Our rehab dealers keep asking for a body-powered grip-assist glove, and I'd like us to make one, right hand first. It's for people with a C6 or C7 spinal injury, who can lift the wrist but can't close the fingers. The lift has to do the closing, with nothing to charge. They should be able to hold a cup or a small bag of up to 1 kg, and each finger should close to the shape of the thing. A user lifts with 0.7 to 1.6 N m at the wrist. Whatever pulls a finger must hold 50 N. Expect a hundred grasps a day, held a few minutes at most, in sweat and rain.

Letting go matters as much as gripping. One push with the side of the other hand, 12 N at most, has to open a full grip at any wrist angle. They also need to switch it off, so that the fingers stay free while they wheel a chair. The wrist must still lift to 70° and drop at least 35°. Many users feel little in the hand, so keep hard bits and knots off the skin inside the glove. Leave part of the palm bare for those who do feel something there. It fits a size 8 hand to EN ISO 21420 (203 mm round, 182 mm long), weighs under 90 g, and stands no more than 30 mm off the wrist, so that a coat sleeve goes over it.

We'd sell about 200 a year at a middling price, since many buyers pay for it themselves. We're a small orthotics workshop: there's no money for moulds, and one person puts every glove together by hand, so it should also come apart for repair.

# The design

The wrist is the only source of power, so I start with what it gives. A cord that passes the palm side of the wrist about 28 mm from its axis turns 1.6 N m into 1.6 / 0.028 = 57 N, or 14 N for each of four fingers. A user with 0.7 N m gets about 6 N each. The 50 N is therefore a proof load for jerks and falls, and 14 N is the working load.

Travel is just as tight. From a relaxed wrist, bent 22° toward the palm, to a full lift of 70° is 92°, or 1.6 rad. At a mean lever of about 25 mm that draws 40 mm of cord, and I estimate that a fist takes 40 mm at the index and 34 mm at the little finger. The lift closes the hand with nothing to spare, so any slack must be gone before the lift begins.

**Taking in slack, finger by finger**

The simplest glove has four cords of fixed length, tied off at the forearm. It fails on the travel: stretch in cloth and strap comes straight off the 40 mm, and the fingers close whenever the wrist lifts, wanted or not. One winding drum for all four cords takes in slack, but the first finger to touch stops the rest and can take the whole 57 N, more than its proof load. Pulleys that share the load would need up to 40 mm of travel inside a box some 50 mm long.

So each cord gets its own spring spool and ratchet. The user drops the wrist or lays the fingers round the object, each spool winds in its slack, and the lift then pulls on four cords of the right length. A friction clamp would avoid the teeth, but slippery 0.5 mm UHMWPE braid with a friction of 0.1 needs 50 / (2 × 0.1) = 250 N of squeeze per cord, which a weak hand would have to undo.

The lock sits on the inner wrist, straight behind the palm. Four 12.5 mm wheels laid flat side by side would be 50 mm wide on a 74 mm wrist. On one arbor, at 5.5 mm pitch, they take 22 mm, and the case is 49.5 × 32 mm. The price is wrist drop: the heel of the hand meets the lock at 42°.

**The cords' way through the hand**

The base is a bought size 8 work glove, suede in the palm and mesh on the back. It costs less labour than sewing fingers, and its window is cut with shears to a template and oversewn. Each cord is hollow UHMWPE braid of 400 N. At the fingertip it ends in a spliced eye round a loop of folded 6 mm webbing, so there is no knot on skin that can't feel it. A plastic tube as a guide would be hard and would kink at the joints, so I use soft tubular webbing, bar-tacked to the facing. The first tacks stand 10 mm before the middle joint, which keeps the cord's lever there at 7 to 11 mm from a straight finger to a fist. A 2 mm cord tied round each finger root holds the sleeve, and the tendon in it, close to the finger.

The cords cross the bare palm and run under a suede cover, through four webbing arches at 6.5 mm pitch, and on to ceramic eyelets in the lock. The cover's front edge is loose, so that they can swing as the fingers close. Blue grip sheet, 0.5 mm thick, goes on fingertips, thumb and palm. The thumb isn't driven; the fingers close toward the palm pad.

**Holding 50 N and letting go with a knuckle**

Each drum is 7 mm across, so the cord pulls at 3.75 mm. A range of 103 mm, from a flat hand on a lifted wrist to a fist on a dropped one, takes 103 / (π × 7.5) = 4.4 turns. Twenty teeth give a click for each 1.2 mm of cord. The tooth bears at about 5.9 mm, so it sees 14 × 3.75 / 5.9 = 9 N at work and 32 N at proof. Spools and pawls are stainless 420, hardened to 50 HRC, because the pawl's nose bears on a small edge as it leaves the tooth.

The tooth's force passes 0.25 mm to the wheel's side of the pawl's pivot, so load draws the pawl in. Letting go must overcome that and the friction. With grease at 0.15, one pawl needs about 9 × (0.25 + 1.0 + 0.2) = 13 N mm. The rocker presses 7.5 mm from the pivot, so four pawls ask for 7 N. A bar straight on the pawls would need all of it; the rocker between them gains 1.8 times, which leaves under 4 N. The two return springs add 2.3 N at full travel, so I expect 5 to 8 N over the likely range of friction. The bar is 14 mm wide and wraps over the top and down the sides, and the rocker spans all four pawls, so a push off centre still lifts them all. Its 2.5 mm of travel turns the pawls about 8°, where 4.9° clears the teeth; the rest is for play and wear.

For wheeling, a side tab turns a notched shaft through 90° and holds all four pawls off. Only the take-up springs then pull on the fingers, with 0.5 to 0.9 N each.

**Making 200 without moulds**

Housing, release bar and rocker are printed in PETG, with the hinge pins' holes drilled or reamed. Base and mode tab are sintered PA12: the base, dyed orange, for its strength across the layers, and the tab since its notches and overhanging foot would need supports in a filament print. Spools and pawls are milled to order and hardened in one charge. The arbor is ground stainless 303, and the pawl spring is one comb of 0.15 mm stainless strip with four leaves. Power springs, pins, screws, eyelets, guides and root cords are bought.

A 20 mm hook-and-loop strap runs through the base. Firm 2 mm EVA foam covers the sole.

**Assembly and repair**

The glove comes first: window, anchors and guides with the fingers turned out, cuff, palm guide, cover, pads and root cords. In the lock, the order is eyelets, rocker, mode tab, then the arbor with its spools and knotted cords, the greased pawls, bar, comb and base. Last, each cord is drawn out, threaded and spliced at its fingertip, then pulled to 50 N. For repair the foam peels off over four case screws, and the bar's and rocker's pins punch out through open seats, the rocker's once the side tab is turned forward.

**Check against the brief**

- **1 kg:** to be tested at 1.6 N m, missed at 0.7. At 14 N of cord a curled fingertip presses with about 14 × 9 / 37 = 3.4 N, so four give 14 N against the palm. A smooth cup then needs a friction of 0.36, plus what the guides' drag and the elastics cost; what grip sheet gives wet has to be measured. At 0.7 N m it needs over 0.8, so the weakest users need a cup sleeve, sold with the glove, whose collar hangs the cup on the index finger and the web of the thumb. A bag held palm down takes 10 N × 90 mm = 0.9 N m off the lift, so it must hang from a lowered arm; that grip has to be worked out.
- **50 N a finger:** to be proved on every glove. Its knot may keep only a third of the cord's 400 N, still 130 N. In the bridges under the strap I estimate 14 MPa across the layers. Printed in PETG they would bear about 17, which leaves little, so the base is sintered in PA12 like the mode tab, which bears about 40.
- **Each finger to its own shape:** met once the fingers are laid round the thing. In a lift from open fingers the first to touch stops the rest and can take 57 N, so each cord needs a spring, still to be sized.
- **Release, 12 N:** 5 to 8 N by estimate, to be tested. It depends on the grease: the push reaches 12 N at a friction of 0.42, where a rocker that gained 1.6 times would reach it at 0.35. Run quite dry, it misses: hard steel at a friction near 0.8 would ask about 20 N, and still about 13 N with all the pawls' spare travel used. So dealers regrease the lock, as often as release tests in sweat and rain show. It works at any wrist angle.
- **Off setting:** the tab turns the pawls at least 9.7°, where 4.9° clears: met. To stay open, the fingers still need the elastics below.
- **Wrist:** drop 42° as drawn, to be measured again with the cuff's pleat. The lift to 70° is missed: it has no hard stop, but the palm side grows by 40 mm, and less than 10 mm of the cuff there lies clear of the lock, so the cloth must slide out from under the foam, which the strap pins down. The cuff needs 40 mm more cloth there, in one flat pleat. That fold is 20 mm deep, so where it can lie and still slide has to be tried on a sewn cuff. Its two extra layers of 1 mm, about 25 mm from the axis, cost some 5° of drop and leave 37°.
- **Size 8, bare palm, no hard parts or knots on the skin inside the glove:** met by a bought size 8, the window, and soft cloth and webbing inside. But a held thing can press the taut cords into the bare palm, so they need a soft layer beneath.
- **Mass:** missed by estimate, to be weighed. The lock's steel and solid plastic alone come to about 43 g, so with a 40 g work glove and some 12 g of strap, cuff and pads it makes 95 g. I need a lighter work glove and a hollowed housing, which must save over 5 g and whatever the changes still to come add. Which glove, and how thin the housing can be, has to be worked out.
- **Height:** about 25 mm off the skin, 27 over the pleat, of 30; met.
- **Hundred grasps a day, sweat and rain:** the lock drains through its slots, but salty sweat can pit stainless 303 and 420, so their grade or finish has to be settled; wear and the take-up springs' life are to be tested.
- **No moulds, one assembler, repair:** met, though splicing four eyes takes skill.
- **Price:** not costed; it needs quotes for the milled steel and a timed assembly.

The weak spot that worries me most is skin pressure. The cords tip the lock forward with 56 N × 17 mm / 24 mm = 40 N or more on the front of the foam, about 0.15 MPa over a strip 34 × 8 mm. Skin may bear that for one short grip, but a hundred of three minutes make five hours a day, and many can't feel it. So the dealers teach people to let go after each grasp, and the base must reach further up the forearm, with the strap at its rear; pressure tests must show how far, and at what weight.

The bare cords can also catch on things in the palm, so the suede cover must reach the finger roots; only the window's thumb side then stays bare. How it can fold with the knuckles and still let the cords swing has to be tried. The fingers open only by their own tone and weight, against the take-up springs, so each needs a stronger elastic along its back, which costs some grip. How strong has to be tried, since the weakest users have only 6 N a finger to give.

The model that follows doesn't have the pleat, the lighter glove, the hollowed housing, the longer base and cover, the elastics, the cup sleeve, or the cords' springs and soft layer yet; all of them hold up its release.

design.py (build123d, millimetres) builds the pieces and their assembly, and ends with product, the parts list, where each made piece names the folder of its shop programs. Its other words: bodies: what moves as one, the first standing still; joins: how the copies of a body hold; joints: a tree, each at 0 in the pose drawn; holds_by: the pair that keeps a setting, or hand, or load; stops: copies that meet at the end of a range; loops: pins that close a linkage; couples: gears, screws, belts and cables; followers: pushed along until they touch; springs: their two ends; cables: drawn only; order: each copy with the way it comes from, and how far; show: about six seconds of the product at work; stands: false if it is held, hung or bolted down; mounted: what a wall, door or bench holds; along: threaded on before the wire is fixed; slings: cloth or cord fast to two bodies; bends: pressed aside as the other moves; in_place: wound, tied or threaded where it sits; yearly: how many are made in a year; spec: the ratings, loads, sizes and flows of such a product; turn: leaves its place by turning; tools: tool points with their payload. Part 1 of 2:

FILE: design.py
"""A body-powered grip-assist glove for the right hand, drawn on its wearer.

A bought work glove has its palm cut open, and four cords run from its fingertips to a ratchet lock on the inner wrist.
Each winds on a spring spool of its own, which takes in the slack when the wrist drops or the finger is laid round an object.
The pawls hold the spools, so that lifting the wrist curls the fingers; the white bar lets them go.
In every frame below x points to the elbow, y to the thumb and z out of the palm.
"""

import math
from collections import namedtuple
from functools import cache

from build123d import *


# ---------------------------------------------------------------- wrist and hand
WRIST_HEIGHT = 73.5
WRIST_FLEXION, WRIST_DEVIATION, HAND_ROLL = 22, 13, 15  # as worn
WRIST_RANGE = (-70, 42)  # full extension; of the bare wrist's 80 of flexion, what is left until the heel of the hand meets the lock
WRIST_BALL = 15
GLOVE_SIZE = 8  # EN ISO 21420, for a hand 203 round and 182 long; the glove itself is 220 round inside
CLOTH = 1.0  # the work glove comes ready sewn; its panels are drawn edge to edge, without their turned-in seams or wrinkles
TAPE = 0.5  # all that is sewn into it or on to it: webbing, cover, binding
EASE = 0.05  # between skin and cloth

# Across the hand: x, little-finger edge, thumb edge, back, palm, fullness of the section
HAND_ROWS = [
    (-12, -43, 44, -21, 20, 2.6),
    (-24, -47, 45, -19, 19.5, 3.0),
    (-36, -50, 46, -17, 18.5, 3.4),
    (-48, -52.5, 42, -16, 17, 3.8),
    (-60, -57, 37, -15, 15, 4.0),
    (-72, -63, 34, -13.5, 13, 4.2),
    (-84, -63, 34, -12, 12, 4.4),
    (-96, -63, 33.5, -10.5, 11, 4.6),
    (-108, -63, 30, -10, 10, 4.8),
    (-114, -63, 29, -10, 10, 4.8),
]
CUFF_SEAM = HAND_ROWS[0][0]
PALM_HOLLOW = [(-12, 0), (-42, 0), (-62, 3.5), (-114, 3.5)]  # x, and how far the bare palm lies under the cloth
WINDOW = [(-98, 28.5), (-91, 30.5), (-83, 30), (-75, 28), (-68, 22.5), (-63, 13.5), (-59.5, 2.5), (-57.5, -13),
          (-57, -34), (-56.5, -44), (-60, -52), (-66, -57), (-74, -59)]
THUMB_HOLE = ((-41, 43), 14, 5.5)  # centre, half length, half width
PAD_SIZE, PAD_RADIUS, PAD_CENTRE, PAD_TURN = (29, 60), 10, (-42, -12.5), 2
PAD_FILM = 0.5  # all blue pads
COVER_MARGIN, COVER_REAR = 0.5, 3  # how far the cord cover stands out under the palm pad: all round, and toward the wrist
COVER_LIFT = [(24, CLOTH), (14, CLOTH), (6, 1.2), (-33, 1.2), (-42, 0), (-45, 0)]  # y, and its height over the palm
HEEL_X, HEEL_Z = -29, 8  # the back comes round the heel of the hand
PATCH = [(-67.5, 26), (-62, 17.5), (-55, 12), (-42, 13), (-30, 18), (-24.5, 25), (-23, 33), (-25, 39)]
COVER_TACK, COVER_TACK_WIDTH = [(-48, -44), (-45, -43.5), (-41, -43.5)], 1.2  # the bar tack at the cord cover's little-finger end
STITCH_ROWS, THREAD = (1.2, 2.8), 0.6

# ---------------------------------------------------------------- cuff and strap
WRIST_HALF_WIDTH, WRIST_HALF_DEPTH, WRIST_FULLNESS = 37, 25, 2.1
CUFF_END, BINDING_WIDTH = 41.5, 4
CUFF_LAP = 6  # its seam allowance, inside the glove
CUFF_WELT, WELT_ANGLES = 1.2, (40, 25, 10)  # the seam that closes the cuff
FOREARM_ROWS = [(43, -37, 37.5, 25), (55, -39, 43, 26), (70, -41.5, 48.5, 28), (85, -43.5, 53, 30), (102, -45, 58.5, 32), (120, -46.5, 63, 33)]  # x, edges, half depth
STRAP_WIDTH, STRAP_THICK = 20, 1.5
STRAP_SIDE, STRAP_BACK, STRAP_KNEE = 21, 48, 3  # radii round the wrist and off the lock
STRAP_START, STRAP_END = 18, 35  # degrees before the middle of the back, and round the far side: a lap of 54

# ---------------------------------------------------------------- fingers
# knuckle: the MCP axis; bones: MCP to PIP to DIP; bends: as worn; root: MCP to the root cord; slant: of that cord;
# waist, girth: half widths at the cord and beyond it; tendon: its y under the root cord; stitch: x and y of the mark in the facing
Finger = namedtuple("Finger", "name knuckle bones bends root slant waist girth tendon stitch")
INDEX = Finger("Index", (-88, 14.5, -1.3), (37, 21), (12, 14, 8), 19, -8, 11.4, 12.2, -3, (-42, 1))
MIDDLE = Finger("Middle", (-88, -10.6, -3.2), (36, 21), (16, 18, 8), 19, 6, 9.2, 10.5, -1, (-30.5, 0.5))
RING = Finger("Ring", (-76, -33.3, -4.1), (35, 20), (16, 20, 10), 22, 24, 9.1, 10.3, 2, (-26.5, 2.5))
LITTLE = Finger("Little", (-63, -56, -4.2), (33, 17), (18, 22, 10), 23, 30, 7.9, 11.0, 0, (-32, 2))
FINGERS = (INDEX, MIDDLE, RING, LITTLE)
FINGER_AXES = ("MCP", "PIP", "DIP")
FINGER_RANGES = (90, 100, 70)
FINGER_SPLAY = 1.2  # toward the little finger, as worn
FINGER_HALF_DEPTH, FINGER_FULLNESS, SEAM_ANGLE, SEAM_FURROW = 10, 2.4, 38, 3.5
ROOT_BAND, ROOT_FLARE, ROOT_CORD, SLEEVE_STEP = 5, 1, 2, 1.25
JOINT_BALL = 5.5
TIP_LENGTH, TIP_HALF_WIDTH, TIP_HALF_DEPTH, TIP_SEAM, TIP_LAP = 33, 11.3, 9.5, 6, 4
TIP_PAD_SIZE, TIP_PAD_RADIUS = (31, 20), 8
TENDON, STITCH_HOLE = 0.5, 1.2
INDEX_SEAM, INDEX_SEAM_ROWS = [(-36.5, 42), (-35.5, 55), (-33.5, 77), (-30.5, 98)], (0, 3)  # top stitching on the index's facing: way along, degrees round
GUIDE_WIDTH, GUIDE_BEND, GUIDE_SAG = 6, 6, 0.2  # sag: how far its flat top lies under the facing's crown
TACK_SETBACK = 10  # from the PIP to the guide's first bar tacks: the tendon keeps a lever of 7 to 11 mm from a straight finger to a fist
TACK_LENGTH, TACK_SPAN = 4, 3  # between the needle holes of a pair of tacks
GUIDE_HEIGHT = TENDON + 2 * TAPE
GUIDE_Z = FINGER_HALF_DEPTH - 0.4 - CLOTH - GUIDE_SAG - GUIDE_HEIGHT / 2  # its middle on the first segment
ANCHOR_WIDTH, ANCHOR_LAP, ANCHOR_LOOP, ANCHOR_RAMP, ANCHOR_END = 6, 9, 0.5, 25, -21.5  # loop: its inner radius; ramp: degrees; end: x of its cut ends
ANCHOR_Z = TIP_HALF_DEPTH - CLOTH - GUIDE_SAG  # its face against the facing
SPLICED_EYE = [(3.5, 0, -0.5), (1.2, 3.4, 0), (0.2, 3.5, 0), (0.1, 2, 0)]  # half of the tendon's eye, from its throat into the loop, about the loop's middle
THROAT_X, THROAT_Y, THROAT_PITCH = (-33, -25.5), -4, 6.5  # the palm guide's ends, and the index tendon's place in it
THROATS = [THROAT_Y - k * THROAT_PITCH for k in range(len(FINGERS))]
ARCH_ANGLE, ARCH_CROWN = 40, 1.4  # of each of its arches, and what each adds to follow the palm

# ---------------------------------------------------------------- thumb
THUMB_ROOT, THUMB_SPREAD, THUMB_RANGE = (-21, 34.5, 10), 14, 40
# Along the thumb: x, half width, gripping side, back
THUMB_ROWS = [(2, 3, -1, 6), (-6, 7, -4, 8.5), (-14, 10, -9, 12), (-22, 12, -14, 16), (-31, 13, -18, 16.5),
              (-40, 13, -19.5, 15), (-50, 12.5, -16.5, 13.3), (-60, 12, -13, 12.2), (-70, 11.5, -10, 11.4),
              (-80, 10.5, -6.5, 10.8), (-88, 8.5, -2, 10.3), (-93, 5.5, 2, 10), (-96, 2, 6, 9.5)]
THUMB_FULLNESS = 2.2
THUMB_HEEL = [(-1.5, -8), (-3.5, 0), (-8, 2.3), (-12, 5.5)]  # where its back is trimmed on the hand
GUSSET_CORNER = (-54, 4)
THUMB_PAD_SIZE, THUMB_PAD_X = (30, 14), -71
GUARD_LENGTH, GUARD_ARC, GUARD_RADIUS, GUARD_THICK, GUARD_CORNER = 11.5, 56, 14, 2, 2
GUARD_FIRST, GUARD_PITCH, GUARD_COUNT = -45, -14.5, 4

# ---------------------------------------------------------------- lock
LOCK_X, CUSHION_THICK = 29, 2
LOCK_FRONT, LOCK_REAR, LOCK_WIDTH, LOCK_HEIGHT, LOCK_EDGE = -26, 23.5, 32, 20, 3.5
LOCK_PROFILE = [(-23.5, -4, 0), (LOCK_REAR, -4, 0), (LOCK_REAR, 13, 9), (15, LOCK_HEIGHT, 10),
                (LOCK_FRONT, LOCK_HEIGHT, 8), (LOCK_FRONT, 9, 10)]  # x, z, corner radius
DECK, SOLE_RADIUS = 3, 60  # where housing and base meet; the base's underside
SOLE_DEPTH = 1.5  # of that underside's crown below z = 0; it makes the two bridges under the strap 2.7 to 3.6 thick
SOLE_RIM, SOLE_EDGE = 1.5, 0.3  # radii on the skin side: round the sole, and round its openings
PLAY = 0.2  # a side, wherever a piece runs in a printed one
PITCH = 5.5
LANES = [PITCH * k for k in (1.5, 0.5, -0.5, -1.5)]  # index to little finger
SLOT_WIDTH, FRONT_WALL, FRONT_SLOT_END, RIB_EDGE = 3.4, -22.6, -13, 0.6
REAR_SLOT = [(13.3, 21), (13.3, 17.4), (19.7, 11), (25, 11), (25, 21)]  # x, z; its floor slopes over the spool
STRAP_Z, TUNNEL_FLOOR = 0.45, 9.8  # the strap's underside, and the y at which its tunnel's floor begins
EYE_Z, EYE_BORE, EYE_BODY, EYE_LENGTH, EYE_FLANGE, EYE_SEAT = 13.6, 1, 2.2, 3, (3.2, 0.8), 2.3
# x, z: the room of spools, rocker and mode tab, over the ribs that carry the pivot pin
ROOM = [(4.9, 0), (17.1, 0), (17.1, 12.2), (14.5, 14.8), (7.2, 19.5), (-7.2, 18), (-17, 10.9), (-15, 7.1), (-9.3, 7.1),
        (-1.8, 5.85), (-0.3, 5.85), (1.6, 7.75), (4.9, 7.75)]
END_FLOAT, WHEEL_GAP = 0.3, 0.3  # of all spools and spacers together along the arbor; between the teeth and the ribs
ROOM_WIDTH = len(LANES) * PITCH + END_FLOAT

# A spool turns 4.4 times, for 103 mm of tendon: 50 to pay out to a flat hand on a lifted wrist, 53 to take in from a fist on a dropped one.
SPOOL, SPOOL_TURN = (10.5, 9.5), 152  # x, z; where the tooth stands that the pawl holds
WHEEL, WHEEL_THICK, TEETH = 12.5, 2.7, 20  # a click for each 1.2 mm of tendon
TOOTH_DEPTH, TOOTH_LAND, TOOTH_HOOK, GULLET = 1.25, 0.25, 10, 0.5  # hook: degrees by which a tooth's face is undercut
DRUM, DRUM_WIDTH, FLANGE, FLANGE_THICK = 7, 2, 10, 0.6
SPOOL_LENGTH = WHEEL_THICK + DRUM_WIDTH + FLANGE_THICK
SPACER_THICK = PITCH - SPOOL_LENGTH
SPOOL_BORE, BARREL, BARREL_DEPTH = 3.5, 8.4, 2.1
HOOK_HOLE, HOOK_RADIUS, HOOK_ANGLE = 1, 4.4, -5  # for the spring's eye, under a tooth
KNOT_HOLE, KNOT_OFFSET = 0.7, 2.55  # across the drum, past the arbor
WHEELS = [y + PITCH / 2 - SPACER_THICK - WHEEL_THICK / 2 for y in LANES]  # the planes of wheels and pawls
ARBOR, ARBOR_LENGTH, ARBOR_FLAT, ARBOR_GROOVE = 3.45, 28, 0.75, 1  # the flats and the groove's floor lie equally far from the axis
ARBOR_SHOULDER = (ROOM_WIDTH - END_FLOAT) / 2  # where the flats begin
SPACER_BORE, SPACER_TONGUE = 3.6, (0.9, 0.8)  # the tongue's tip from the axis, and its width
POWER_STRIP, POWER_COIL = (1.9, 0.08, 280), (2.45, 3.6)  # width, thickness, length; radii as it lies half wound

PIN, PIN_LENGTH, PIN_SEAT = 2, 30, 1.98  # ISO 2338, of cross pin and rocker pin: solid, pressed in at their ends, and free in the rocker
PIVOT, PIVOT_PIN, PIVOT_LENGTH, PIVOT_SEAT = (2.7, 5.5), 2.5, 28, 2.55  # x, z; ISO 2338
PAWL_THICK, PAWL_HOLE, PAWL_SLOT, PAWL_ROOM = 2.5, 2.65, WHEEL_THICK + 2 * PLAY, (-18.7, 9.1)  # the last: its front x and top z
# The nose lies 0.65 deep, with the neck resting on the next tooth. The tooth's force passes 0.25 on the wheel's side of the pivot,
# so the load draws the pawl in, without help from friction.
PAWL_RANGE, PAWL_CLEAR = (-2, 10.5), 4.9  # the last takes it past the tips of the teeth; the bar gives 8, the tab 9.7 or more
# From the pivot: x, z, corner radius. Tail, hub, neck, nose, head, hump under the rocker, waist, tail
PAWL_PROFILE = [(-20.7, 2.2, 0.3), (-12, 0.7, 10), (2.1, -2.65, 2.1), (2.1, 0.45, 1.5), (1.1, 2.7, 2), (1.1, 4.7, 1.4), (2.9, 6.7, 0.15), (1.3, 7.22, 0.5),
                (-0.6, 5.2, 2), (-1.4, 0.35, 1.4), (-7.5, 2.52, 1.2), (-11.7, 1.5, 2), (-15.5, 3.15, 2), (-20.7, 3.15, 0.3)]
LEAF_THICK, LEAF_WIDTH, LEAF_RADIUS = 0.15, 1.4, 1
LEAF_ROOT, LEAF_BEND_X, LEAF_TIP_X, LEAF_ROOM = (-22.5, -18.3), -18, -3.5, (-14, 0.45)  # the last: end and depth of its recess in the base
COMB_Y, COMB_WIDTH = sum(WHEELS) / len(WHEELS), WHEELS[0] - WHEELS[-1] + LEAF_WIDTH

BAR_WIDTH, BAR_WALL, BAR_TRAVEL, BAR_FOOT, BAR_RIB = 14, 1.8, 2.5, 5.7, (4.5, 1.2)
BAR_FLOOR = LOCK_HEIGHT - BAR_WALL - BAR_TRAVEL
CROSS, ROCKER_PIVOT = (-1.3, 10.8), (-9, 9.55)  # x, z
ROCKER_LENGTH, ROCKER_THICK, ROCKER_HOLE = 7.75, 4, 2.15
ROCKER_RISE = math.degrees(math.atan2(CROSS[1] - ROCKER_PIVOT[1], CROSS[0] - ROCKER_PIVOT[0]))
BAR_SPRING, BAR_SPRING_Z, BAR_COIL, BAR_WIRE = (3.5, 13), 9, 2, 0.2
BAR_SPRING_LENGTH = LOCK_HEIGHT - BAR_WALL - BAR_SPRING_Z

CAM, CAM_SHAFT, CAM_NECK, CAM_END, CAM_TURN, CAM_NOTCH = (-15, 8.5), 6, 3, -14, 90, 0.6  # notch: its floor, past the axis
TAB_ARM, TAB_ANGLE, TAB_FOOT, TAB_HUB, TAB_PLATE, TAB_KNOB, TAB_HEIGHT = 4.2, 65, 5.8, 3.6, 1.6, 5.6, 6
KEEPER, KEEPER_LENGTH, KEEPER_Y, KEEPER_Z, KEEPER_HOLE = 2, 6, 13.1, 0.8, 2.1  # ISO 2338
# The ball presses with 2.7 N into dimples of 90 degrees: 23 N mm, or 5 N at the knob, hold each setting.
BALL, BALL_HOLE, BALL_SINK, DETENT_RADIUS, DETENT_ANGLE = 2.5, 2.6, 0.6, 5.6, 112
DETENT_FLOOR, DETENT_COIL, DETENT_WIRE, DETENT_LENGTH = 10.6, 2.4, 0.3, 4.1
DETENT = (CAM[0] + DETENT_RADIUS * math.cos(math.radians(DETENT_ANGLE)), CAM[1] + DETENT_RADIUS * math.sin(math.radians(DETENT_ANGLE)))
BALL_Y = LOCK_WIDTH / 2 + PLAY + BALL_SINK - BALL / 2

SCREW, SCREW_LENGTH, SCREW_PILOT, SCREW_HEAD, SCREW_HEAD_HEIGHT, SCREW_SEAT = 2.2, 6.5, 1.9, 4.2, 1.8, 1.35
FRONT_SCREW, REAR_SCREW = (-20.2, 12), (19.5, 12)
SCREWS = [(x, side * y) for x, y in (FRONT_SCREW, REAR_SCREW) for side in (-1, 1)]
COMB_SCREWS = [(FRONT_SCREW[0], COMB_Y + side * PITCH) for side in (-1, 1)]
# The cushion stands out past the base's sides and rear; in front, where the tendons' pull bears down, it reaches to under the lock's nose.
CUSHION_MARGIN = 1
CUSHION_END, CUSHION_CORNER, CUSHION_RADIUS = LOCK_REAR + CUSHION_MARGIN, LOCK_EDGE + CUSHION_MARGIN, SOLE_RADIUS - CUSHION_THICK
CUSHION_ARC = 2 * math.degrees(math.asin((LOCK_WIDTH / 2 + CUSHION_MARGIN) / SOLE_RADIUS))

# ---------------------------------------------------------------- frames
ARM = Pos(0, 0, WRIST_HEIGHT) * Rot(90, 0, 0)
LOCK_ON_ARM = Pos(LOCK_X, 0, WRIST_HALF_DEPTH + CUSHION_THICK + SOLE_DEPTH)
LOCK = ARM * LOCK_ON_ARM


def wrist_turn(share=1.0):
    return Rot(0, 0, WRIST_DEVIATION * share) * Rot(-HAND_ROLL * share, 0, 0) * Rot(0, WRIST_FLEXION * share, 0)


HAND = ARM * wrist_turn()
THUMB_ON_HAND = Pos(*THUMB_ROOT) * Rot(0, 0, -THUMB_SPREAD) * Rot(-90, 0, 0)  # its z points out of the thumb's back
THUMB = HAND * THUMB_ON_HAND


def on_base(finger):
    """A finger's three segments, each with its origin on its own axis, seen from the first."""
    middle = Pos(-finger.bones[0], 0, 0) * Rot(0, finger.bends[1], 0)
    return Pos(), middle, middle * Pos(-finger.bones[1], 0, 0) * Rot(0, finger.bends[2], 0)


def on_hand(finger, k=0):
    return Pos(*finger.knuckle) * Rot(0, 0, FINGER_SPLAY) * Rot(0, finger.bends[0], 0) * on_base(finger)[k]


def segment(finger, k=0):
    return HAND * on_hand(finger, k)


def spot(frame, x=0.0, y=0.0, z=0.0):
    return (frame * Pos(x, y, z)).position


def way(frame, x=0.0, y=0.0, z=0.0):
    return (spot(frame, x, y, z) - frame.position).normalized()


# ---------------------------------------------------------------- lofted forms
Section = namedtuple("Section", "place half up down fullness")


def rim_point(section, angle, depth=0.0):
    """A point of a section, angle degrees round from its thumb side, depth under its surface."""
    c, s = math.cos(math.radians(angle)), math.sin(math.radians(angle))
    r = (abs(c) ** section.fullness + abs(s) ** section.fullness) ** (-1 / section.fullness)
    return spot(section.place, 0, (section.half - depth) * r * c, ((section.up if s > 0 else section.down) - depth) * r * s)


def rim(section, start, end, depth=0.0):
    steps = round((end - start) / 10)
    points = [rim_point(section, start + (end - start) * k / steps, depth) for k in range(steps + 1)]
    return Edge.make_spline(points, parameters=list(range(steps + 1)))


def ring(section, depth=0.0):
    return Wire([Edge.make_spline([rim_point(section, 275 + 10 * k, depth) for k in range(36)], periodic=True, parameters=list(range(37)))])


def form(sections, depth=0.0):
    """The solid through the sections, depth under their surface."""
    return Solid.make_loft([ring(s, depth) for s in sections])


def panel(sections, start, end, depth=0.0, thick=CLOTH, furrow=0.0):
    """A layer of that solid's skin between two seams; a seam that is sewn inside out leaves a furrow of so many degrees a side."""
    def band(section):
        outer, inner = rim(section, start + furrow, end - furrow, depth), rim(section, start - furrow / 5, end + furrow / 5, depth + thick)
        return Wire([outer, Edge.make_line(outer @ 1, inner @ 1), inner, Edge.make_line(inner @ 0, outer @ 0)])
    return Solid.make_loft([band(s) for s in sections])


def between(rows, x):
    """The row at x, on smooth curves that pass through the given rows and never overshoot them."""
    rates = [[(q - p) / (b[0] - a[0]) for p, q in zip(a, b)] for a, b in zip(rows, rows[1:])]
    slopes = [rates[0], *([2 * p * q / (p + q) if p * q > 0 else 0 for p, q in zip(a, b)] for a, b in zip(rates, rates[1:])), rates[-1]]
    k = next(k for k in range(len(rates)) if x >= rows[k + 1][0])
    h = rows[k + 1][0] - rows[k][0]
    t = (x - rows[k][0]) / h
    return [(1 + 2 * t) * (1 - t) ** 2 * a + t * t * (3 - 2 * t) * b + h * t * (1 - t) * ((1 - t) * p - t * q)
            for a, b, p, q in zip(rows[k], rows[k + 1], slopes[k], slopes[k + 1])]


def hand_section(x, hollow=0.0):
    _, y0, y1, z0, z1, fullness = between(HAND_ROWS, x)
    return Section(Pos(x, (y0 + y1) / 2, 0), (y1 - y0) / 2, z1 - hollow, -z0, fullness)


def shrunk(section, depth):
    return section._replace(half=section.half - depth, up=section.up - depth, down=section.down - depth)


def hand_sections(bare=False):
    """Of the glove, or of the hand in it, which is hollow in the window and has the cuff's lap round its heel."""
    return [shrunk(hand_section(x, bare * between(PALM_HOLLOW, x)[1]), CLOTH * (bare and x >= CUFF_SEAM - CUFF_LAP))
            for x in range(CUFF_SEAM, HAND_ROWS[-1][0] - 1, -6)]


def on_palm(x, y, depth=0.0):
    _, y0, y1, _, z1, n = between(HAND_ROWS, x)
    across = abs(y - (y0 + y1) / 2) / ((y1 - y0) / 2 - depth)
    return Vector(x, y, (z1 - depth) * (1 - across ** n) ** (1 / n))


def wrist_section(x, frame=Pos()):
    return Section(frame * Pos(x, 0, 0), WRIST_HALF_WIDTH, WRIST_HALF_DEPTH, WRIST_HALF_DEPTH, WRIST_FULLNESS)


def cuff_sections():
    """From the heel of the hand round the bent wrist, in the hand's frame."""
    arm = wrist_turn().inverse()
    lap = [shrunk(hand_section(CUFF_SEAM - k * CUFF_LAP), CLOTH) for k in (2, 1, 0)]
    bend = Section(arm * wrist_turn(0.55) * Pos(1, -1, 0), 40, 22, 22.5, 2.35)
    slim = Section(arm * wrist_turn(0.1) * Pos(13, -1.5, 0), 36.5, 24.3, 24.5, WRIST_FULLNESS)
    return [*lap, bend, slim, *(wrist_section(x, arm) for x in (24, 35, 46, 57))]


def thumb_sections(depth=0.0):
    rows = [*THUMB_ROWS[:-1], (THUMB_ROWS[-1][0] + depth, *THUMB_ROWS[-1][1:])]
    return [Section(Pos(x, 0, (z0 + z1) / 2), half, (z1 - z0) / 2, (z1 - z0) / 2, THUMB_FULLNESS) for x, half, z0, z1 in rows]


def finger_section(place, half, high, slant=0.0):
    return Section(place * Rot(0, 0, slant), half / math.cos(math.radians(slant)), high, high, FINGER_FULLNESS)


def sleeve_section(finger, way_along):
    """Across a finger's sleeve, so far along its bones from the MCP axis (negative toward the tip)."""
    _, middle, tip = on_base(finger)
    first, second = finger.bones
    _, bend, end_bend = finger.bends
    tucked = TIP_HALF_WIDTH - CLOTH - EASE, TIP_HALF_DEPTH - CLOTH - EASE
    # way along, frame, x in that frame, bend, slant, half width, half depth: root band, waist under the cord, ..., lap inside the fingertip
    rows = [(ROOT_BAND - finger.root, Pos(), ROOT_BAND - finger.root, 0, finger.slant, finger.waist + ROOT_FLARE, FINGER_HALF_DEPTH + 0.4),
            (-finger.root, Pos(), -finger.root, 0, finger.slant, finger.waist, FINGER_HALF_DEPTH - 0.4),
            (-ROOT_BAND - finger.root, Pos(), -ROOT_BAND - finger.root, 0, finger.slant * 0.85, finger.waist + ROOT_FLARE * 0.8, FINGER_HALF_DEPTH + 0.4),
            (-first, middle, 0, bend * 0.4, finger.slant * 0.6, finger.girth, FINGER_HALF_DEPTH),
            (-first - second / 2, middle, -second / 2, bend, finger.slant * 0.25, (finger.girth + TIP_HALF_WIDTH) / 2 - 0.2, FINGER_HALF_DEPTH - 0.5),
            (-first - second, tip, 0, bend + end_bend, 0, *tucked),
            (-first - second - TIP_LAP, tip, -TIP_LAP, bend + end_bend, 0, tucked[0] - 0.5, tucked[1] - 0.7)]
    _, x, _, z, turn, slant, half, high = between([(at, *spot(frame, x), *rest) for at, frame, x, *rest in rows], max(way_along, rows[-1][0]))
    return finger_section(Pos(x, 0, z) * Rot(0, turn, 0), half, high, slant)


def sleeve_sections(finger):
    start, end = ROOT_BAND - finger.root, -sum(finger.bones) - TIP_LAP
    steps = round((start - end) / SLEEVE_STEP)
    return [sleeve_section(finger, start + (end - start) * k / steps) for k in range(steps + 1)]


@cache
def hand_form(depth=0.0):
    return form(hand_sections(), depth)


@cache
def thumb_form(depth=0.0):
    return form(thumb_sections(depth), depth)


@cache
def tip_form(depth=0.0, past=0.0):
    """A fingertip: straight from the DIP axis (or past it), and round at its end."""
    straight = TIP_LENGTH - TIP_HALF_WIDTH
    section = finger_section(Pos(-straight, 0, 0), TIP_HALF_WIDTH, TIP_HALF_DEPTH)
    side, other = rim(section, -90, 90, depth), rim(section, 90, 270, depth)
    half = Face(Wire([side, Edge.make_line(side @ 1, side @ 0)]))
    end = Solid.revolve(half, 180, Axis((-straight, 0, 0), (0, 0, 1)))
    return end.fuse(Solid.extrude(Face(Wire([side, other])), (straight + past, 0, 0)))


def root_line(finger, y, back):
    """The x in the hand's frame, at y, of a line that lies so far behind a finger's root cord."""
    x = finger.knuckle[0] - (finger.root - back) * math.cos(math.radians(finger.bends[0]))
    return x - (y - finger.knuckle[1]) * math.tan(math.radians(finger.slant))


def lane_edges(finger):
    """Where a finger's share of the hand begins and ends in y."""
    ys = [f.knuckle[1] for f in FINGERS]
    edges = [ys[0] + 25, *((a + b) / 2 for a, b in zip(ys, ys[1:])), ys[-1] - 2]
    return edges[FINGERS.index(finger)], edges[FINGERS.index(finger) + 1]


def knuckle_line():
    """The seam across the back, just behind the knuckles: its x at each edge of a finger's share."""
    xs = [f.knuckle[0] + 4 for f in FINGERS]
    ys = [lane_edges(f)[0] for f in FINGERS] + [lane_edges(LITTLE)[1]]
    return list(zip([xs[0] + 2, *((a + b) / 2 for a, b in zip(xs, xs[1:])), xs[-1] + 2], ys))


def under_facing(finger, way_along, depth=0.0):
    """The point so far under the middle of a finger's facing, in the first segment's frame."""
    section = sleeve_section(finger, way_along)
    return spot(section.place, z=section.up - CLOTH - depth)


def guide_way(finger):
    """Where a finger's guide starts in the sleeve's mouth, bends over the PIP, and ends in the fingertip."""
    mouth = ROOT_BAND - finger.root - GUIDE_WIDTH / 2 * abs(math.tan(math.radians(finger.slant)))
    end = under_facing(finger, -sum(finger.bones) - TIP_LAP, GUIDE_SAG + GUIDE_HEIGHT / 2)
    return Vector(mouth, 0, GUIDE_Z), Vector(-finger.bones[0], 0, GUIDE_Z), end


def tack(finger, k):
    """The middle of the guide at its tacks on the first or the middle segment, with x along it."""
    points = guide_way(finger)
    along = (points[k] - points[k + 1]).normalized()
    return Plane(points[1] + along * (TACK_SETBACK, -finger.bones[1] / 2)[k], x_dir=along, z_dir=along.cross(Vector(0, 1, 0)))


def guard_place(k):
    x = GUARD_FIRST + k * GUARD_PITCH
    fore, aft = (between(THUMB_ROWS, x + s * GUARD_LENGTH / 2)[3] for s in (-1, 1))
    return Pos(x, 0, between(THUMB_ROWS, x)[3] - 0.1) * Rot(0, -math.degrees(math.atan2(aft - fore, GUARD_LENGTH)), 0)


# ---------------------------------------------------------------- bent strips
def strip(run, thick):
    """The section of a strip that starts at the origin along x, its underside on y = 0.
    run: flat, (angle, inner radius), flat, ...; a positive angle turns toward y."""
    at, under, over = Pos(), [], []
    for step in run:
        if isinstance(step, tuple):
            angle, radius = step
            centre = radius + thick if angle > 0 else -radius
            places = [at * Pos(0, centre) * Rot(0, 0, angle * f) * Pos(0, -centre) for f in (0, 0.5, 1)]
            edge = Edge.make_three_point_arc
        else:
            places, edge = [at, at * Pos(step, 0)], Edge.make_line
        under.append(edge(*(p.position for p in places)))
        over.append(edge(*(spot(p, 0, thick) for p in places)))
        at = places[-1]
    return Face(Wire([*under, Edge.make_line(under[-1] @ 1, over[-1] @ 1), *over[::-1], Edge.make_line(over[0] @ 0, under[0] @ 0)]))


def strap_run():
    """The strap's way, clockwise in y and z: from its inner end on the back of the wrist, through the lock, and over that end."""
    side, lift = WRIST_HALF_WIDTH - STRAP_SIDE, STRAP_THICK + EASE
    knee = WRIST_HALF_DEPTH + CUSHION_THICK + SOLE_DEPTH + STRAP_Z - STRAP_KNEE
    back = STRAP_BACK - WRIST_HALF_DEPTH
    circles = [(0, back, STRAP_BACK), (-side, 0, STRAP_SIDE), (-LOCK_WIDTH / 2, knee, STRAP_KNEE),
               (LOCK_WIDTH / 2, knee, STRAP_KNEE), (side, -1, STRAP_SIDE), (0, back, STRAP_BACK + lift), (-side, 0, STRAP_SIDE + lift)]
    heading, run = 180 + STRAP_START, [2]
    for (y0, z0, r0), (y1, z1, r1) in zip(circles, circles[1:]):
        span = math.hypot(y1 - y0, z1 - z0)
        tangent = math.degrees(math.atan2(z1 - z0, y1 - y0) + math.asin((r1 - r0) / span))
        run += [(-((heading - tangent) % 360), r0), math.sqrt(span ** 2 - (r1 - r0) ** 2)]
        heading = tangent
    start = Pos(0, back) * Rot(0, 0, 180 + STRAP_START) * Pos(-2, STRAP_BACK)
    return start, [*run, (-STRAP_END, circles[-1][2]), 2]


STRAP_PLACE = Pos(LOCK_X - STRAP_WIDTH / 2, 0, 0) * Location(Plane.YZ) * strap_run()[0]
ANCHOR_PLACE = Pos(ANCHOR_END, 0, ANCHOR_Z - TAPE)


def anchor_run():
    """The tip anchor's way: along the facing, round its loop, up a ramp, and back under itself."""
    angle, reach = math.radians(ANCHOR_RAMP), 2 * ANCHOR_LOOP + TAPE
    ramp = (reach * math.cos(angle) - TAPE - EASE) / math.sin(angle)
    return [ANCHOR_LAP + reach * math.sin(angle) + ramp * math.cos(angle), (-180 - ANCHOR_RAMP, ANCHOR_LOOP), ramp, (ANCHOR_RAMP, ANCHOR_LOOP), ANCHOR_LAP]


ANCHOR_EYE = ANCHOR_PLACE * Pos(anchor_run()[0], 0, -ANCHOR_LOOP)  # the middle of the loop


def palm_guide_run():
    """Where the palm guide starts on the hand, and its way across: a land for the stitches on each side of each tendon's arch."""
    angle = math.radians(ARCH_ANGLE)
    land = THROAT_PITCH - 2 * TAPE * (3 * math.sin(angle) + math.cos(angle))
    arch = [(ARCH_ANGLE, TAPE), TAPE, (-2 * ARCH_ANGLE - ARCH_CROWN, TAPE), TAPE, (ARCH_ANGLE, TAPE), land]
    x, past = sum(THROAT_X) / 2, (THROAT_PITCH + land) / 2
    a, b = on_palm(x, THROATS[0] + past), on_palm(x, THROATS[-1] - past)
    up = (on_palm(THROAT_X[1], THROATS[1]) - on_palm(THROAT_X[0], THROATS[1])).cross(a - b)
    return Location(Plane(a, x_dir=b - a, z_dir=up)) * Rot(0, -ARCH_CROWN * len(THROATS) / 2, 0), [land, *arch * len(THROATS)]


def leaf_tip():
    """x and z where a leaf of the pawl spring meets its pawl's underside."""
    (x0, z0, _), (x1, z1, _) = PAWL_PROFILE[1:3]
    return LEAF_TIP_X, PIVOT[1] + z0 + (z1 - z0) * (LEAF_TIP_X - PIVOT[0] - x0) / (x1 - x0)


def leaf_run():
    """A leaf's way from the comb's front edge up to its pawl."""
    dx, dz = LEAF_TIP_X - LEAF_BEND_X, DECK + LEAF_RADIUS - leaf_tip()[1]
    length = math.sqrt(dx ** 2 + dz ** 2 - LEAF_RADIUS ** 2)
    return [LEAF_BEND_X - LEAF_ROOT[0], (math.degrees(math.atan2(LEAF_RADIUS, length) - math.atan2(dz, dx)), LEAF_RADIUS), length]


def rounded_outline(points):
    """A flat face through (x, y, corner radius)."""
    face = Face(Wire.make_polygon([p[:2] for p in points]))
    for x, y, radius in points:
        if radius:
            face = face.fillet_2d(radius, [face.vertices().sort_by_distance((x, y, 0))[0]])
    return face


# ---------------------------------------------------------------- the wearer, who gives the glove its axes and its drive
def make_wearer_forearm():
    wrist = [wrist_section(x) for x in (18, 30)]
    arm = [Section(Pos(x, (y0 + y1) / 2, 0), (y1 - y0) / 2, z, z, WRIST_FULLNESS) for x, y0, y1, z in FOREARM_ROWS]
    with BuildPart() as part:
        add(form(wrist + arm, CLOTH + TAPE + EASE))
        Sphere(WRIST_BALL)
        with BuildSketch(Plane.YZ):
            Ellipse(12, 10)
        with BuildSketch(Plane.YZ.offset(19)):
            Ellipse(26, 15)
        loft()
    return part.part


def knuckle_stem(finger, ease=0.0):
    """The part of a finger's first bone that lies in the palm; at the hand's edge it leans inward."""
    x, y, _ = finger.knuckle
    ball, root = Vector(0, max(0, between(HAND_ROWS, x)[1] + JOINT_BALL + 3.5 - y)), Vector(-finger.root, 0)
    with BuildPart() as part:
        with BuildSketch(Plane(ball, x_dir=ball - root, z_dir=(0, 0, 1))):
            SlotCenterPoint((-(ball - root).length / 2, 0), (0, 0), 2 * (JOINT_BALL + ease))
            split(bisect_by=Plane.XZ)
        revolve(axis=Axis(ball, ball - root))
    return part.part


def make_wearer_palm():
    ends = [(root_line(f, y, ROOT_BAND + 1.2), y) for f in FINGERS for y in (f.knuckle[1] + 6, f.knuckle[1] - 6)]
    ends = [(ends[0][0] + 3, 40), *ends, (ends[-1][0] + 4, -68)]
    with BuildPart() as part:
        add(form(hand_sections(bare=True), CLOTH + EASE))
        for x, y in ends:
            with BuildSketch(Plane.XZ.offset(-y)):
                with BuildLine():
                    end = ThreePointArc((x + 8, 11), (x, 0), (x + 10, -16))
                    Polyline(end @ 1, (-30, -30), (0, -30), (0, 30), (-50, 30), end @ 0)
                make_face()
        loft(ruled=True, mode=Mode.INTERSECT)
        Sphere(WRIST_BALL + EASE, mode=Mode.SUBTRACT)
        add([on_hand(f) * knuckle_stem(f, EASE) for f in FINGERS], mode=Mode.SUBTRACT)
    return part.part


def make_wearer_thumb():
    with BuildPart() as part:
        add(thumb_form(CLOTH + EASE))
        add(THUMB_ON_HAND.inverse() * hand_form(-EASE), mode=Mode.SUBTRACT)
        with Locations(THUMB_ON_HAND.inverse() * Pos(THUMB_HOLE[0][0], THUMB_HOLE[0][1] - 1, THUMB_ROOT[2] - 1)):
            Sphere(THUMB_HOLE[2] - 2)
    return part.part


def make_wearer_base(finger):
    """The tendon and its guide lie in the glove's ease, between the facing and the finger."""
    sections = [sleeve_section(finger, k * ROOT_BAND - finger.root) for k in (1, 0, -1)]
    joint = finger_section(Pos(1 - finger.bones[0], 0, 0), finger.girth - 3, JOINT_BALL + 0.8)
    with BuildPart() as part:
        add(form([*sections, joint], CLOTH + EASE))
        split(bisect_by=tack(finger, 0).offset(-GUIDE_HEIGHT / 2), keep=Keep.BOTTOM)
        add(knuckle_stem(finger))
        with Locations((-finger.bones[0], 0, 0)):
            Sphere(JOINT_BALL)
    return part.part


def make_wearer_middle(finger):
    first, length = finger.bones
    frame = on_base(finger)[1].inverse()
    full = [sleeve_section(finger, -first - length * share) for share in (0.3, 0.45, 0.6)]
    with BuildPart() as part:
        add(form([finger_section(Pos(-1, 0, 0), 8.5, 7), *(s._replace(place=frame * s.place) for s in full),
                  finger_section(Pos(1 - length, 0, 0), 8, 6.3)], CLOTH + EASE))
        split(bisect_by=Plane(frame * tack(finger, 1).location).offset(-GUIDE_HEIGHT / 2), keep=Keep.BOTTOM)
        with Locations((-length, 0, 0)):
            Sphere(JOINT_BALL)
        Sphere(JOINT_BALL + EASE, mode=Mode.SUBTRACT)
    return part.part


def make_wearer_fingertip():
    pulp = Plane((ANCHOR_END + ANCHOR_LAP, 0, ANCHOR_Z - 2 * (TAPE + EASE)))
    with BuildPart() as part:
        add(Pos(0, 0, -TAPE) * tip_form(CLOTH + TAPE + EASE))
        split(bisect_by=Plane.YZ.offset(-TIP_LAP - 0.5), keep=Keep.BOTTOM)
        split(bisect_by=pulp, keep=Keep.BOTTOM)
        split(bisect_by=pulp.rotated((0, ANCHOR_RAMP, 0)).offset(-EASE), keep=Keep.BOTTOM)
        Sphere(JOINT_BALL + EASE, mode=Mode.SUBTRACT)
    return part.part


# ---------------------------------------------------------------- the glove
def make_palm():
    """Suede. The window that leaves the palm bare is cut out of the bought glove with shears, to a template, and oversewn."""
    with BuildPart() as part:
        add(panel(hand_sections(), 0, 180))
        with BuildSketch():
            with BuildLine():
                edge = Spline(*WINDOW)
                Polyline(edge @ 1, (WINDOW[-1][0], -70), (-120, -70), (-120, 40), (WINDOW[0][0], 40), edge @ 0)
            make_face()
            with Locations(THUMB_HOLE[0]):
                Ellipse(*THUMB_HOLE[1:], rotation=THUMB_SPREAD)
        extrude(amount=40, both=True, mode=Mode.SUBTRACT)
        add(pocket(HEEL_X, 0, [-50], 50, -1, HEEL_Z), mode=Mode.SUBTRACT)
    return part.part


def make_back():
    with BuildPart() as part:
        add(panel(hand_sections(), 140, 360))
        add(pocket(-120, HEEL_X, [-50], 50, 0, 40) + pocket(HEEL_X, 0, [-50], 50, HEEL_Z, 40), mode=Mode.SUBTRACT)
        with BuildSketch():
            line = knuckle_line()
            Polygon(*line, (0, line[-1][1]), (0, 60), (line[0][0], 60), align=None)
        extrude(amount=40, both=True, mode=Mode.INTERSECT)
    return part.part


def make_knuckle(finger):
    """Stretch cloth from the back of the hand over one knuckle to the root cord."""
    k = FINGERS.index(finger)
    a, b = knuckle_line()[k:k + 2]
    front = [min(y, INDEX.knuckle[1] + INDEX.waist) for y in lane_edges(finger)]
    with BuildPart() as part:
        add(panel(hand_sections(), 180, 360))
        with BuildSketch():
            Polygon(b, a, *((root_line(finger, y, -3.5), y) for y in front), align=None)
        extrude(amount=40, both=True, mode=Mode.INTERSECT)
    return part.part


def cover_form(height):
    """The solid under a surface that lies so far above the cord cover's underside."""
    def section(x):
        ys = range(COVER_LIFT[0][0], COVER_LIFT[-1][0] - 1, -3)
        top = Edge.make_spline([on_palm(x, y, -between(COVER_LIFT, y)[1] - height) for y in ys], parameters=list(range(len(ys))))
        return Wire([top, *Wire.make_polygon([top @ 1, (x, ys[-1], 0), (x, ys[0], 0), top @ 0], close=False).edges()])
    return Solid.make_loft([section(x) for x in range(-22, -63, -5)])


def cover_layer(height, thick, margin=0.0, rear=0.0):
    with BuildPart() as part:
        add(cover_form(height + thick))
        with BuildSketch(), Locations(Pos(*PAD_CENTRE) * Rot(0, 0, PAD_TURN) * Pos((rear - margin) / 2, 0)):
            RectangleRounded(PAD_SIZE[0] + margin + rear, PAD_SIZE[1] + 2 * margin, PAD_RADIUS + margin)
        extrude(amount=40, mode=Mode.INTERSECT)
        add(cover_form(height), mode=Mode.SUBTRACT)
    return part.part


def make_cord_cover():
    """Suede over the tendons, which run on the outside of the palm. It is sewn on with the palm guide and at both ends;
    its front lies loose, so that the tendons can swing after the closing fingers."""
    return cover_layer(0, TAPE, COVER_MARGIN, COVER_REAR)


def make_palm_pad():
    return cover_layer(TAPE, PAD_FILM)


def bent_tape(run, width):
    """Webbing along x, its underside on z = 0 where it starts."""
    with BuildPart() as part:
        with BuildSketch(Plane.XZ):
            add(strip(run, TAPE))
        extrude(amount=width / 2, both=True)
    return part.part


def make_palm_guide():
    """UHMWPE webbing, bar-tacked to the palm between the tendons."""
    return bent_tape(palm_guide_run()[1], THROAT_X[1] - THROAT_X[0])


def make_web_patch():
    """Reinforces the palm round the root of the thumb."""
    with BuildPart() as part:
        add(panel(hand_sections(), 5, 120, -CLOTH))
        with BuildSketch():
            with BuildLine():
                edge = Spline(*PATCH)
                Polyline(edge @ 1, (-45, 36), (-62, 29), edge @ 0)
            make_face()
        extrude(amount=40, mode=Mode.INTERSECT)
        add(THUMB_ON_HAND * thumb_form(), mode=Mode.SUBTRACT)
    return part.part


@cache
def thumb_half(keep):
    with BuildPart() as part:
        add(thumb_form())
        add(thumb_form(CLOTH), mode=Mode.SUBTRACT)
        split(bisect_by=Plane.XY, keep=keep)
        add(THUMB_ON_HAND.inverse() * hand_form(), mode=Mode.SUBTRACT)
    return part.part


def make_thumb_back():
    with BuildPart() as part:
        add(thumb_half(Keep.TOP))
        with BuildSketch():
            Polygon(*THUMB_HEEL, (THUMB_HEEL[-1][0], 20), (10, 20), (10, THUMB_HEEL[0][1]), align=None)
        extrude(amount=20, both=True, mode=Mode.SUBTRACT)
    return part.part


def thumb_underside(mode):
    with BuildPart() as part:
        add(thumb_half(Keep.BOTTOM))
        with Locations(GUSSET_CORNER):
            Box(100, 50, 100, align=(Align.MIN, Align.MIN, Align.CENTER), mode=mode)
    return part.part


def make_thumb_front():
    return thumb_underside(Mode.SUBTRACT)


def make_thumb_gusset():
    """Closes the crotch of the thumb toward the back of the hand."""
    return thumb_underside(Mode.INTERSECT)


def make_thumb_pad():
    with BuildPart() as part:
        add(panel(thumb_sections()[4:-1], 200, 340, -PAD_FILM, PAD_FILM))
        with BuildSketch(), Locations((THUMB_PAD_X, 0)):
            RectangleRounded(*THUMB_PAD_SIZE, THUMB_PAD_SIZE[1] * 0.4)
        extrude(amount=40, both=True, mode=Mode.INTERSECT)
    return part.part


def make_thumb_guard():
    """A rounded oblong, curved about x; its origin is the middle of its hollow face."""
    with BuildPart() as part:
        with BuildSketch(Plane.YZ), Locations(Pos(0, -GUARD_RADIUS) * Rot(0, 0, GUARD_ARC / 2) * Pos(0, GUARD_RADIUS)):
            add(strip([(-GUARD_ARC, GUARD_RADIUS)], GUARD_THICK))
        extrude(amount=GUARD_LENGTH / 2, both=True)
        fillet([e for e in part.edges() if abs(e.length - GUARD_THICK) < 0.01], GUARD_CORNER)
    return part.part


def cuff_ring(start, depth, thick):
    with BuildPart() as part:
        add(form(cuff_sections(), depth))
        add(form(cuff_sections(), depth + thick), mode=Mode.SUBTRACT)
        add(pocket(start, CUFF_END, [0], 200, -100, 100), mode=Mode.INTERSECT)
    return part.part


def make_cuff():
    """Stretch cloth, which gives as the wrist lifts; nothing else but the tendons crosses the wrist."""
    return cuff_ring(CUFF_SEAM - CUFF_LAP, 0, CLOTH)


def make_cuff_binding():
    return cuff_ring(CUFF_END - BINDING_WIDTH, -TAPE, TAPE)


def make_finger_facing(finger):
    with BuildPart() as part:
        add(panel(sleeve_sections(finger), SEAM_ANGLE, 180 - SEAM_ANGLE, furrow=SEAM_FURROW))
        with Locations(finger.stitch):
            Cylinder(STITCH_HOLE / 2, 40, mode=Mode.SUBTRACT)
    return part.part


def make_finger_wall(finger, side):
    """A fourchette: side 1 faces the thumb, -1 the little finger."""
    with BuildPart() as part:
        add(panel(sleeve_sections(finger), 90 - 90 * side - SEAM_ANGLE, 90 - 90 * side + SEAM_ANGLE, furrow=SEAM_FURROW))
    return part.part


def make_finger_back(finger):
    with BuildPart() as part:
        add(panel(sleeve_sections(finger), 180 + SEAM_ANGLE, 360 - SEAM_ANGLE, furrow=SEAM_FURROW))
    return part.part


def tip_layer(low, high):
    with BuildPart() as part:
        add(tip_form())
        add(tip_form(CLOTH, 1), mode=Mode.SUBTRACT)
        with Locations((0, 0, (low + high) / 2)):
            Box(3 * TIP_LENGTH, 3 * TIP_HALF_WIDTH, high - low, mode=Mode.INTERSECT)
    return part.part


def make_tip_facing():
    return tip_layer(TIP_SEAM, 2 * TIP_SEAM)


def make_tip_wall():
    return tip_layer(-TIP_SEAM, TIP_SEAM)


def make_tip_back():
    return tip_layer(-2 * TIP_SEAM, -TIP_SEAM)


def make_finger_pad():
    with BuildPart() as part:
        add(tip_form(-PAD_FILM, 2))
        add(tip_form(0, 3), mode=Mode.SUBTRACT)
        with BuildSketch(), Locations((1 - TIP_PAD_SIZE[0] / 2, 0)):
            RectangleRounded(*TIP_PAD_SIZE, TIP_PAD_RADIUS)
        extrude(amount=20, mode=Mode.INTERSECT)
    return part.part


def make_tip_anchor():
    """Webbing, folded into a loop, with both its legs box-stitched to the facing. The tendon's spliced eye goes through the loop."""
    return bent_tape(anchor_run(), ANCHOR_WIDTH)


def make_finger_guide(finger):
    """Soft tubular webbing, in which the tendon runs clear of skin and suede. On each segment it is bar-tacked to the facing,
    through both its walls and on both sides of the tendon."""
    with BuildPart() as part:
        with BuildLine():
            path = FilletPolyline(*guide_way(finger), radius=GUIDE_BEND)
        with BuildSketch(Plane(path @ 0, x_dir=(0, 1, 0), z_dir=path % 0)):
            SlotOverall(GUIDE_WIDTH, GUIDE_HEIGHT)
            SlotOverall(GUIDE_WIDTH - 2 * TAPE, TENDON, mode=Mode.SUBTRACT)
        sweep()
        with Locations(tack(finger, 0), tack(finger, 1)), GridLocations(TACK_LENGTH, TACK_SPAN, 2, 2):
            Cylinder(THREAD / 2, 2 * GUIDE_HEIGHT, mode=Mode.SUBTRACT)
    return part.part


def make_root_cord(finger):
    path = ring(sleeve_section(finger, -finger.root), -ROOT_CORD / 2)
    with BuildPart() as part:
        with BuildSketch(Plane(path @ 0, z_dir=path % 0)):
            Circle(ROOT_CORD / 2)
        sweep(path=path)
    return part.part


def make_strap():
    with BuildPart() as part:
        with BuildSketch():
            add(strip(strap_run()[1], STRAP_THICK))
        extrude(amount=STRAP_WIDTH, dir=(0, 0, 1))
    return part.part


def make_cushion():
    """Firm closed-cell EVA, as in orthoses, which covers the whole sole and its rim. It is self-adhesive, and is peeled off to reach the screws."""
    with BuildPart() as part:
        with BuildSketch(Plane.YZ.offset(LOCK_FRONT)), Locations(Pos(0, -CUSHION_RADIUS) * Rot(0, 0, CUSHION_ARC / 2) * Pos(0, CUSHION_RADIUS)):
            add(strip([(-CUSHION_ARC, CUSHION_RADIUS)], CUSHION_THICK))
        extrude(amount=CUSHION_END - LOCK_FRONT, dir=(1, 0, 0))
        fillet([e for e in part.edges() if abs(e.length - CUSHION_THICK) < 0.01], CUSHION_CORNER)
    return part.part


# ---------------------------------------------------------------- the lock
@cache
def lock_form():
    """The outside that housing and base share."""
    with BuildPart() as part:
        with BuildSketch(Plane.XZ):
            add(rounded_outline(LOCK_PROFILE))
        extrude(amount=LOCK_WIDTH / 2, both=True)
        fillet([e for e in part.edges() if abs(e.center().Y) > LOCK_WIDTH / 2 - 0.1 and e.center().Z > LOCK_PROFILE[0][1] + 0.1], LOCK_EDGE)
    return part.part


def pocket(x0, x1, ys, width, z0, z1):
    """Equal boxes, one at each of ys."""
    return [Solid.make_box(x1 - x0, width, z1 - z0, Plane((x0, y - width / 2, z0))) for y in ys]

def make_housing():
    side, top = LOCK_WIDTH / 2, LOCK_HEIGHT + 1
    bar, leg, rib = BAR_WIDTH / 2 + PLAY, BAR_WALL + PLAY, BAR_RIB[0] / 2 + PLAY
    with BuildPart() as part:
        add(lock_form())
        split(bisect_by=Plane.XY.offset(DECK))
        # ribbed ends
        add(pocket(LOCK_FRONT - 1, FRONT_WALL, LANES, SLOT_WIDTH, 0, top), mode=Mode.SUBTRACT)
        add(pocket(LOCK_FRONT - 1, FRONT_SLOT_END, LANES, SLOT_WIDTH, BAR_FLOOR, top), mode=Mode.SUBTRACT)
        with BuildSketch(*[Plane.XZ.offset(-y) for y in LANES]):
            Polygon(*REAR_SLOT, align=None)
        extrude(amount=SLOT_WIDTH / 2, both=True, mode=Mode.SUBTRACT)
        skin = lock_form().shell()
        ribs = [e for e in part.edges() if any(abs(abs(e.center().Y - y) - SLOT_WIDTH / 2) < 0.01 for y in LANES)
                and e.length > 0.01 and abs((e @ 0).Y - (e @ 1).Y) < 0.01 and e.center().Z > DECK + 0.01 and skin.distance_to(e @ 0.5) < 0.01]
        fillet(ribs, RIB_EDGE)
        # seat of the release bar, with the grooves for its ribs and the pockets for its springs
        add(pocket(-bar, bar, [0], 2 * LOCK_WIDTH, BAR_FLOOR, top), mode=Mode.SUBTRACT)
        add(pocket(-bar, bar, [-side, side], 2 * leg, 0, top), mode=Mode.SUBTRACT)
        add(pocket(CROSS[0] - rib - BAR_RIB[1], CROSS[0] + rib, [-side, side], 2 * (leg + BAR_RIB[1]), 0, top), mode=Mode.SUBTRACT)
        with BuildSketch(Plane.XY.offset(BAR_SPRING_Z)), Locations((BAR_SPRING[0], -BAR_SPRING[1] - 1), (BAR_SPRING[0], BAR_SPRING[1] + 1)):
            SlotCenterToCenter(2, BAR_COIL + 2 * PLAY, rotation=90)
        extrude(amount=top, mode=Mode.SUBTRACT)
        # room of spools and rocker, the pawls' slots, and the tendons' ways with their eyelets' seats
        with BuildSketch(Plane.XZ):
            Polygon(*ROOM, align=None)
            with Locations(SPOOL):
                Circle(WHEEL / 2 + WHEEL_GAP)
        extrude(amount=ROOM_WIDTH / 2, both=True, mode=Mode.SUBTRACT)
        add(pocket(PAWL_ROOM[0], SPOOL[0], WHEELS, PAWL_SLOT, 0, PAWL_ROOM[1]), mode=Mode.SUBTRACT)
        with BuildSketch(Plane.YZ.offset(FRONT_WALL)), Locations(*[(y, EYE_Z) for y in LANES]):
            Circle(EYE_SEAT / 2)
        extrude(amount=-FRONT_WALL, mode=Mode.SUBTRACT)
        # the arbor's seats, which key it by its flats
        with BuildSketch(Plane.XZ), Locations((SPOOL[0], SPOOL[1] / 2)):
            SlotCenterToCenter(SPOOL[1], ARBOR + 2 * EASE, rotation=90)
            split(bisect_by=Plane.YZ.offset(SPOOL[0] + ARBOR_FLAT + EASE), keep=Keep.BOTTOM)
        extrude(amount=ARBOR_LENGTH / 2 + PLAY, both=True, mode=Mode.SUBTRACT)
        # holes of pivot pin and rocker pin, and the cross pin's slot, whose end is the bar's upper stop
        with BuildSketch(Plane.XZ):
            with Locations(PIVOT):
                Circle(PIVOT_SEAT / 2)
            with Locations(ROCKER_PIVOT):
                Circle(PIN_SEAT / 2)
            with Locations((CROSS[0], CROSS[1] - PLAY - BAR_TRAVEL / 2)):
                SlotCenterToCenter(BAR_TRAVEL + 0.04, PIN + 2 * PLAY, rotation=90)
        extrude(amount=side, both=True, mode=Mode.SUBTRACT)
        # mode tab: its bore, and the holes of its detent and its keeper
        with BuildSketch(Plane.XZ.offset(-side)), Locations(CAM):
            Circle(CAM_SHAFT / 2 + PLAY)
        extrude(amount=side - CAM_END + PLAY, mode=Mode.SUBTRACT)
        with BuildSketch(Plane.XZ.offset(-side)), Locations(DETENT):
            Circle(BALL_HOLE / 2)
        extrude(amount=side - DETENT_FLOOR, mode=Mode.SUBTRACT)
        with Locations((CAM[0], KEEPER_Y, DECK)):
            Cylinder(KEEPER_HOLE / 2, 2 * (CAM[1] - DECK), mode=Mode.SUBTRACT)
        for screws, seat in ((SCREWS, SCREW_SEAT), (COMB_SCREWS, DECK - LEAF_THICK)):
            with Locations(*[(x, y, DECK) for x, y in screws]):
                Cylinder(SCREW_PILOT / 2, 2 * (SCREW_LENGTH + seat - DECK + 1), mode=Mode.SUBTRACT)
    return part.part


def sole(base):
    """The base's hollow face, toward the wrist."""
    return base.faces().filter_by(GeomType.CYLINDER).sort_by(SortBy.AREA)[-1]


def make_base():
    """Carries the strap in its round-ended tunnel, closes the housing, and holds the arbor up on two posts."""
    tunnel, post = (STRAP_WIDTH + STRAP_THICK) / 2 + EASE, (ARBOR_LENGTH - ROOM_WIDTH) / 2 - PLAY
    with BuildPart() as part:
        add(lock_form())
        split(bisect_by=Plane.XY.offset(DECK), keep=Keep.BOTTOM)
        with Locations(Pos(0, 0, -SOLE_DEPTH - SOLE_RADIUS) * Rot(0, 90, 0)):
            Cylinder(SOLE_RADIUS, 2 * SOLE_RADIUS, mode=Mode.SUBTRACT)
        fillet(sole(part).edges(), SOLE_RIM)
        with BuildSketch(Plane.XZ), Locations((0, STRAP_Z + STRAP_THICK / 2)):
            SlotOverall(2 * tunnel, STRAP_THICK + 2 * EASE)
        extrude(amount=LOCK_WIDTH, both=True, mode=Mode.SUBTRACT)
        add(pocket(-tunnel, tunnel, [0], 2 * TUNNEL_FLOOR, -DECK, STRAP_Z + STRAP_THICK / 2), mode=Mode.SUBTRACT)
        add(pocket(LEAF_ROOT[0] - PLAY, LEAF_ROOM[0], [COMB_Y], COMB_WIDTH + 2 * PLAY, DECK - LEAF_ROOM[1], DECK), mode=Mode.SUBTRACT)
        add(pocket(SPOOL[0] - ARBOR / 2 + PLAY, SPOOL[0] + ARBOR_FLAT - PLAY, [s * (ARBOR_LENGTH - post) / 2 for s in (-1, 1)], post,
                   DECK, SPOOL[1] - ARBOR / 2 - EASE))
        with Locations(*[(x, y, DECK) for x, y in COMB_SCREWS]):
            Hole(SCREW_HEAD / 2 + PLAY, LEAF_THICK + SCREW_HEAD_HEIGHT + PLAY)
        with Locations((CAM[0], KEEPER_Y, DECK)):
            Hole(KEEPER_HOLE / 2, DECK - KEEPER_Z + PLAY / 2)
        with Locations(*[Pos(x, y, SCREW_SEAT - 5) * Rot(180, 0, 0) for x, y in SCREWS]):
            CounterBoreHole(SCREW / 2 + 0.1, SCREW_HEAD / 2 + PLAY, 5, 7)
        mouths = [e for e in part.edges() if e.bounding_box().max.Z < 0 and any(math.dist(tuple(e @ 0.5)[:2], at) < SCREW_HEAD / 2 + PLAY + EASE for at in SCREWS)]
        fillet(mouths + sole(part).inner_wires().edges(), SOLE_EDGE)
    return part.part


def make_release_bar():
    side = LOCK_WIDTH / 2
    with BuildPart() as part:
        with BuildSketch(Plane.YZ):
            add(rounded_outline([(-side, BAR_FOOT, 0), (BAR_WALL - side, BAR_FOOT, 0), (BAR_WALL - side, LOCK_HEIGHT - BAR_WALL, 0.2),
                                 (side - BAR_WALL, LOCK_HEIGHT - BAR_WALL, 0.2), (side - BAR_WALL, BAR_FOOT, 0), (side, BAR_FOOT, 0),
                                 (side, LOCK_HEIGHT, LOCK_EDGE), (-side, LOCK_HEIGHT, LOCK_EDGE)]))
        extrude(amount=BAR_WIDTH / 2, both=True)
        # ribs that seat the cross pin, sloped on the side that is printed first
        with BuildSketch(Plane.XY.offset(BAR_FOOT)):
            x0, x1, y0, y1 = CROSS[0] - BAR_RIB[0] / 2, CROSS[0] + BAR_RIB[0] / 2, side - BAR_WALL - BAR_RIB[1], side - BAR_WALL
            Polygon((x0, y0), (x1, y0), (x1, y1), (x0 - BAR_RIB[1], y1), align=None)
            mirror(about=Plane.XZ)
        extrude(amount=LOCK_HEIGHT - BAR_WALL - BAR_FOOT, dir=(0, 0, 1))
        with BuildSketch(Plane.XZ), Locations(CROSS):
            Circle(PIN_SEAT / 2)  # right through, so that a punch drives the pin out
        extrude(amount=side, both=True, mode=Mode.SUBTRACT)
    return part.part
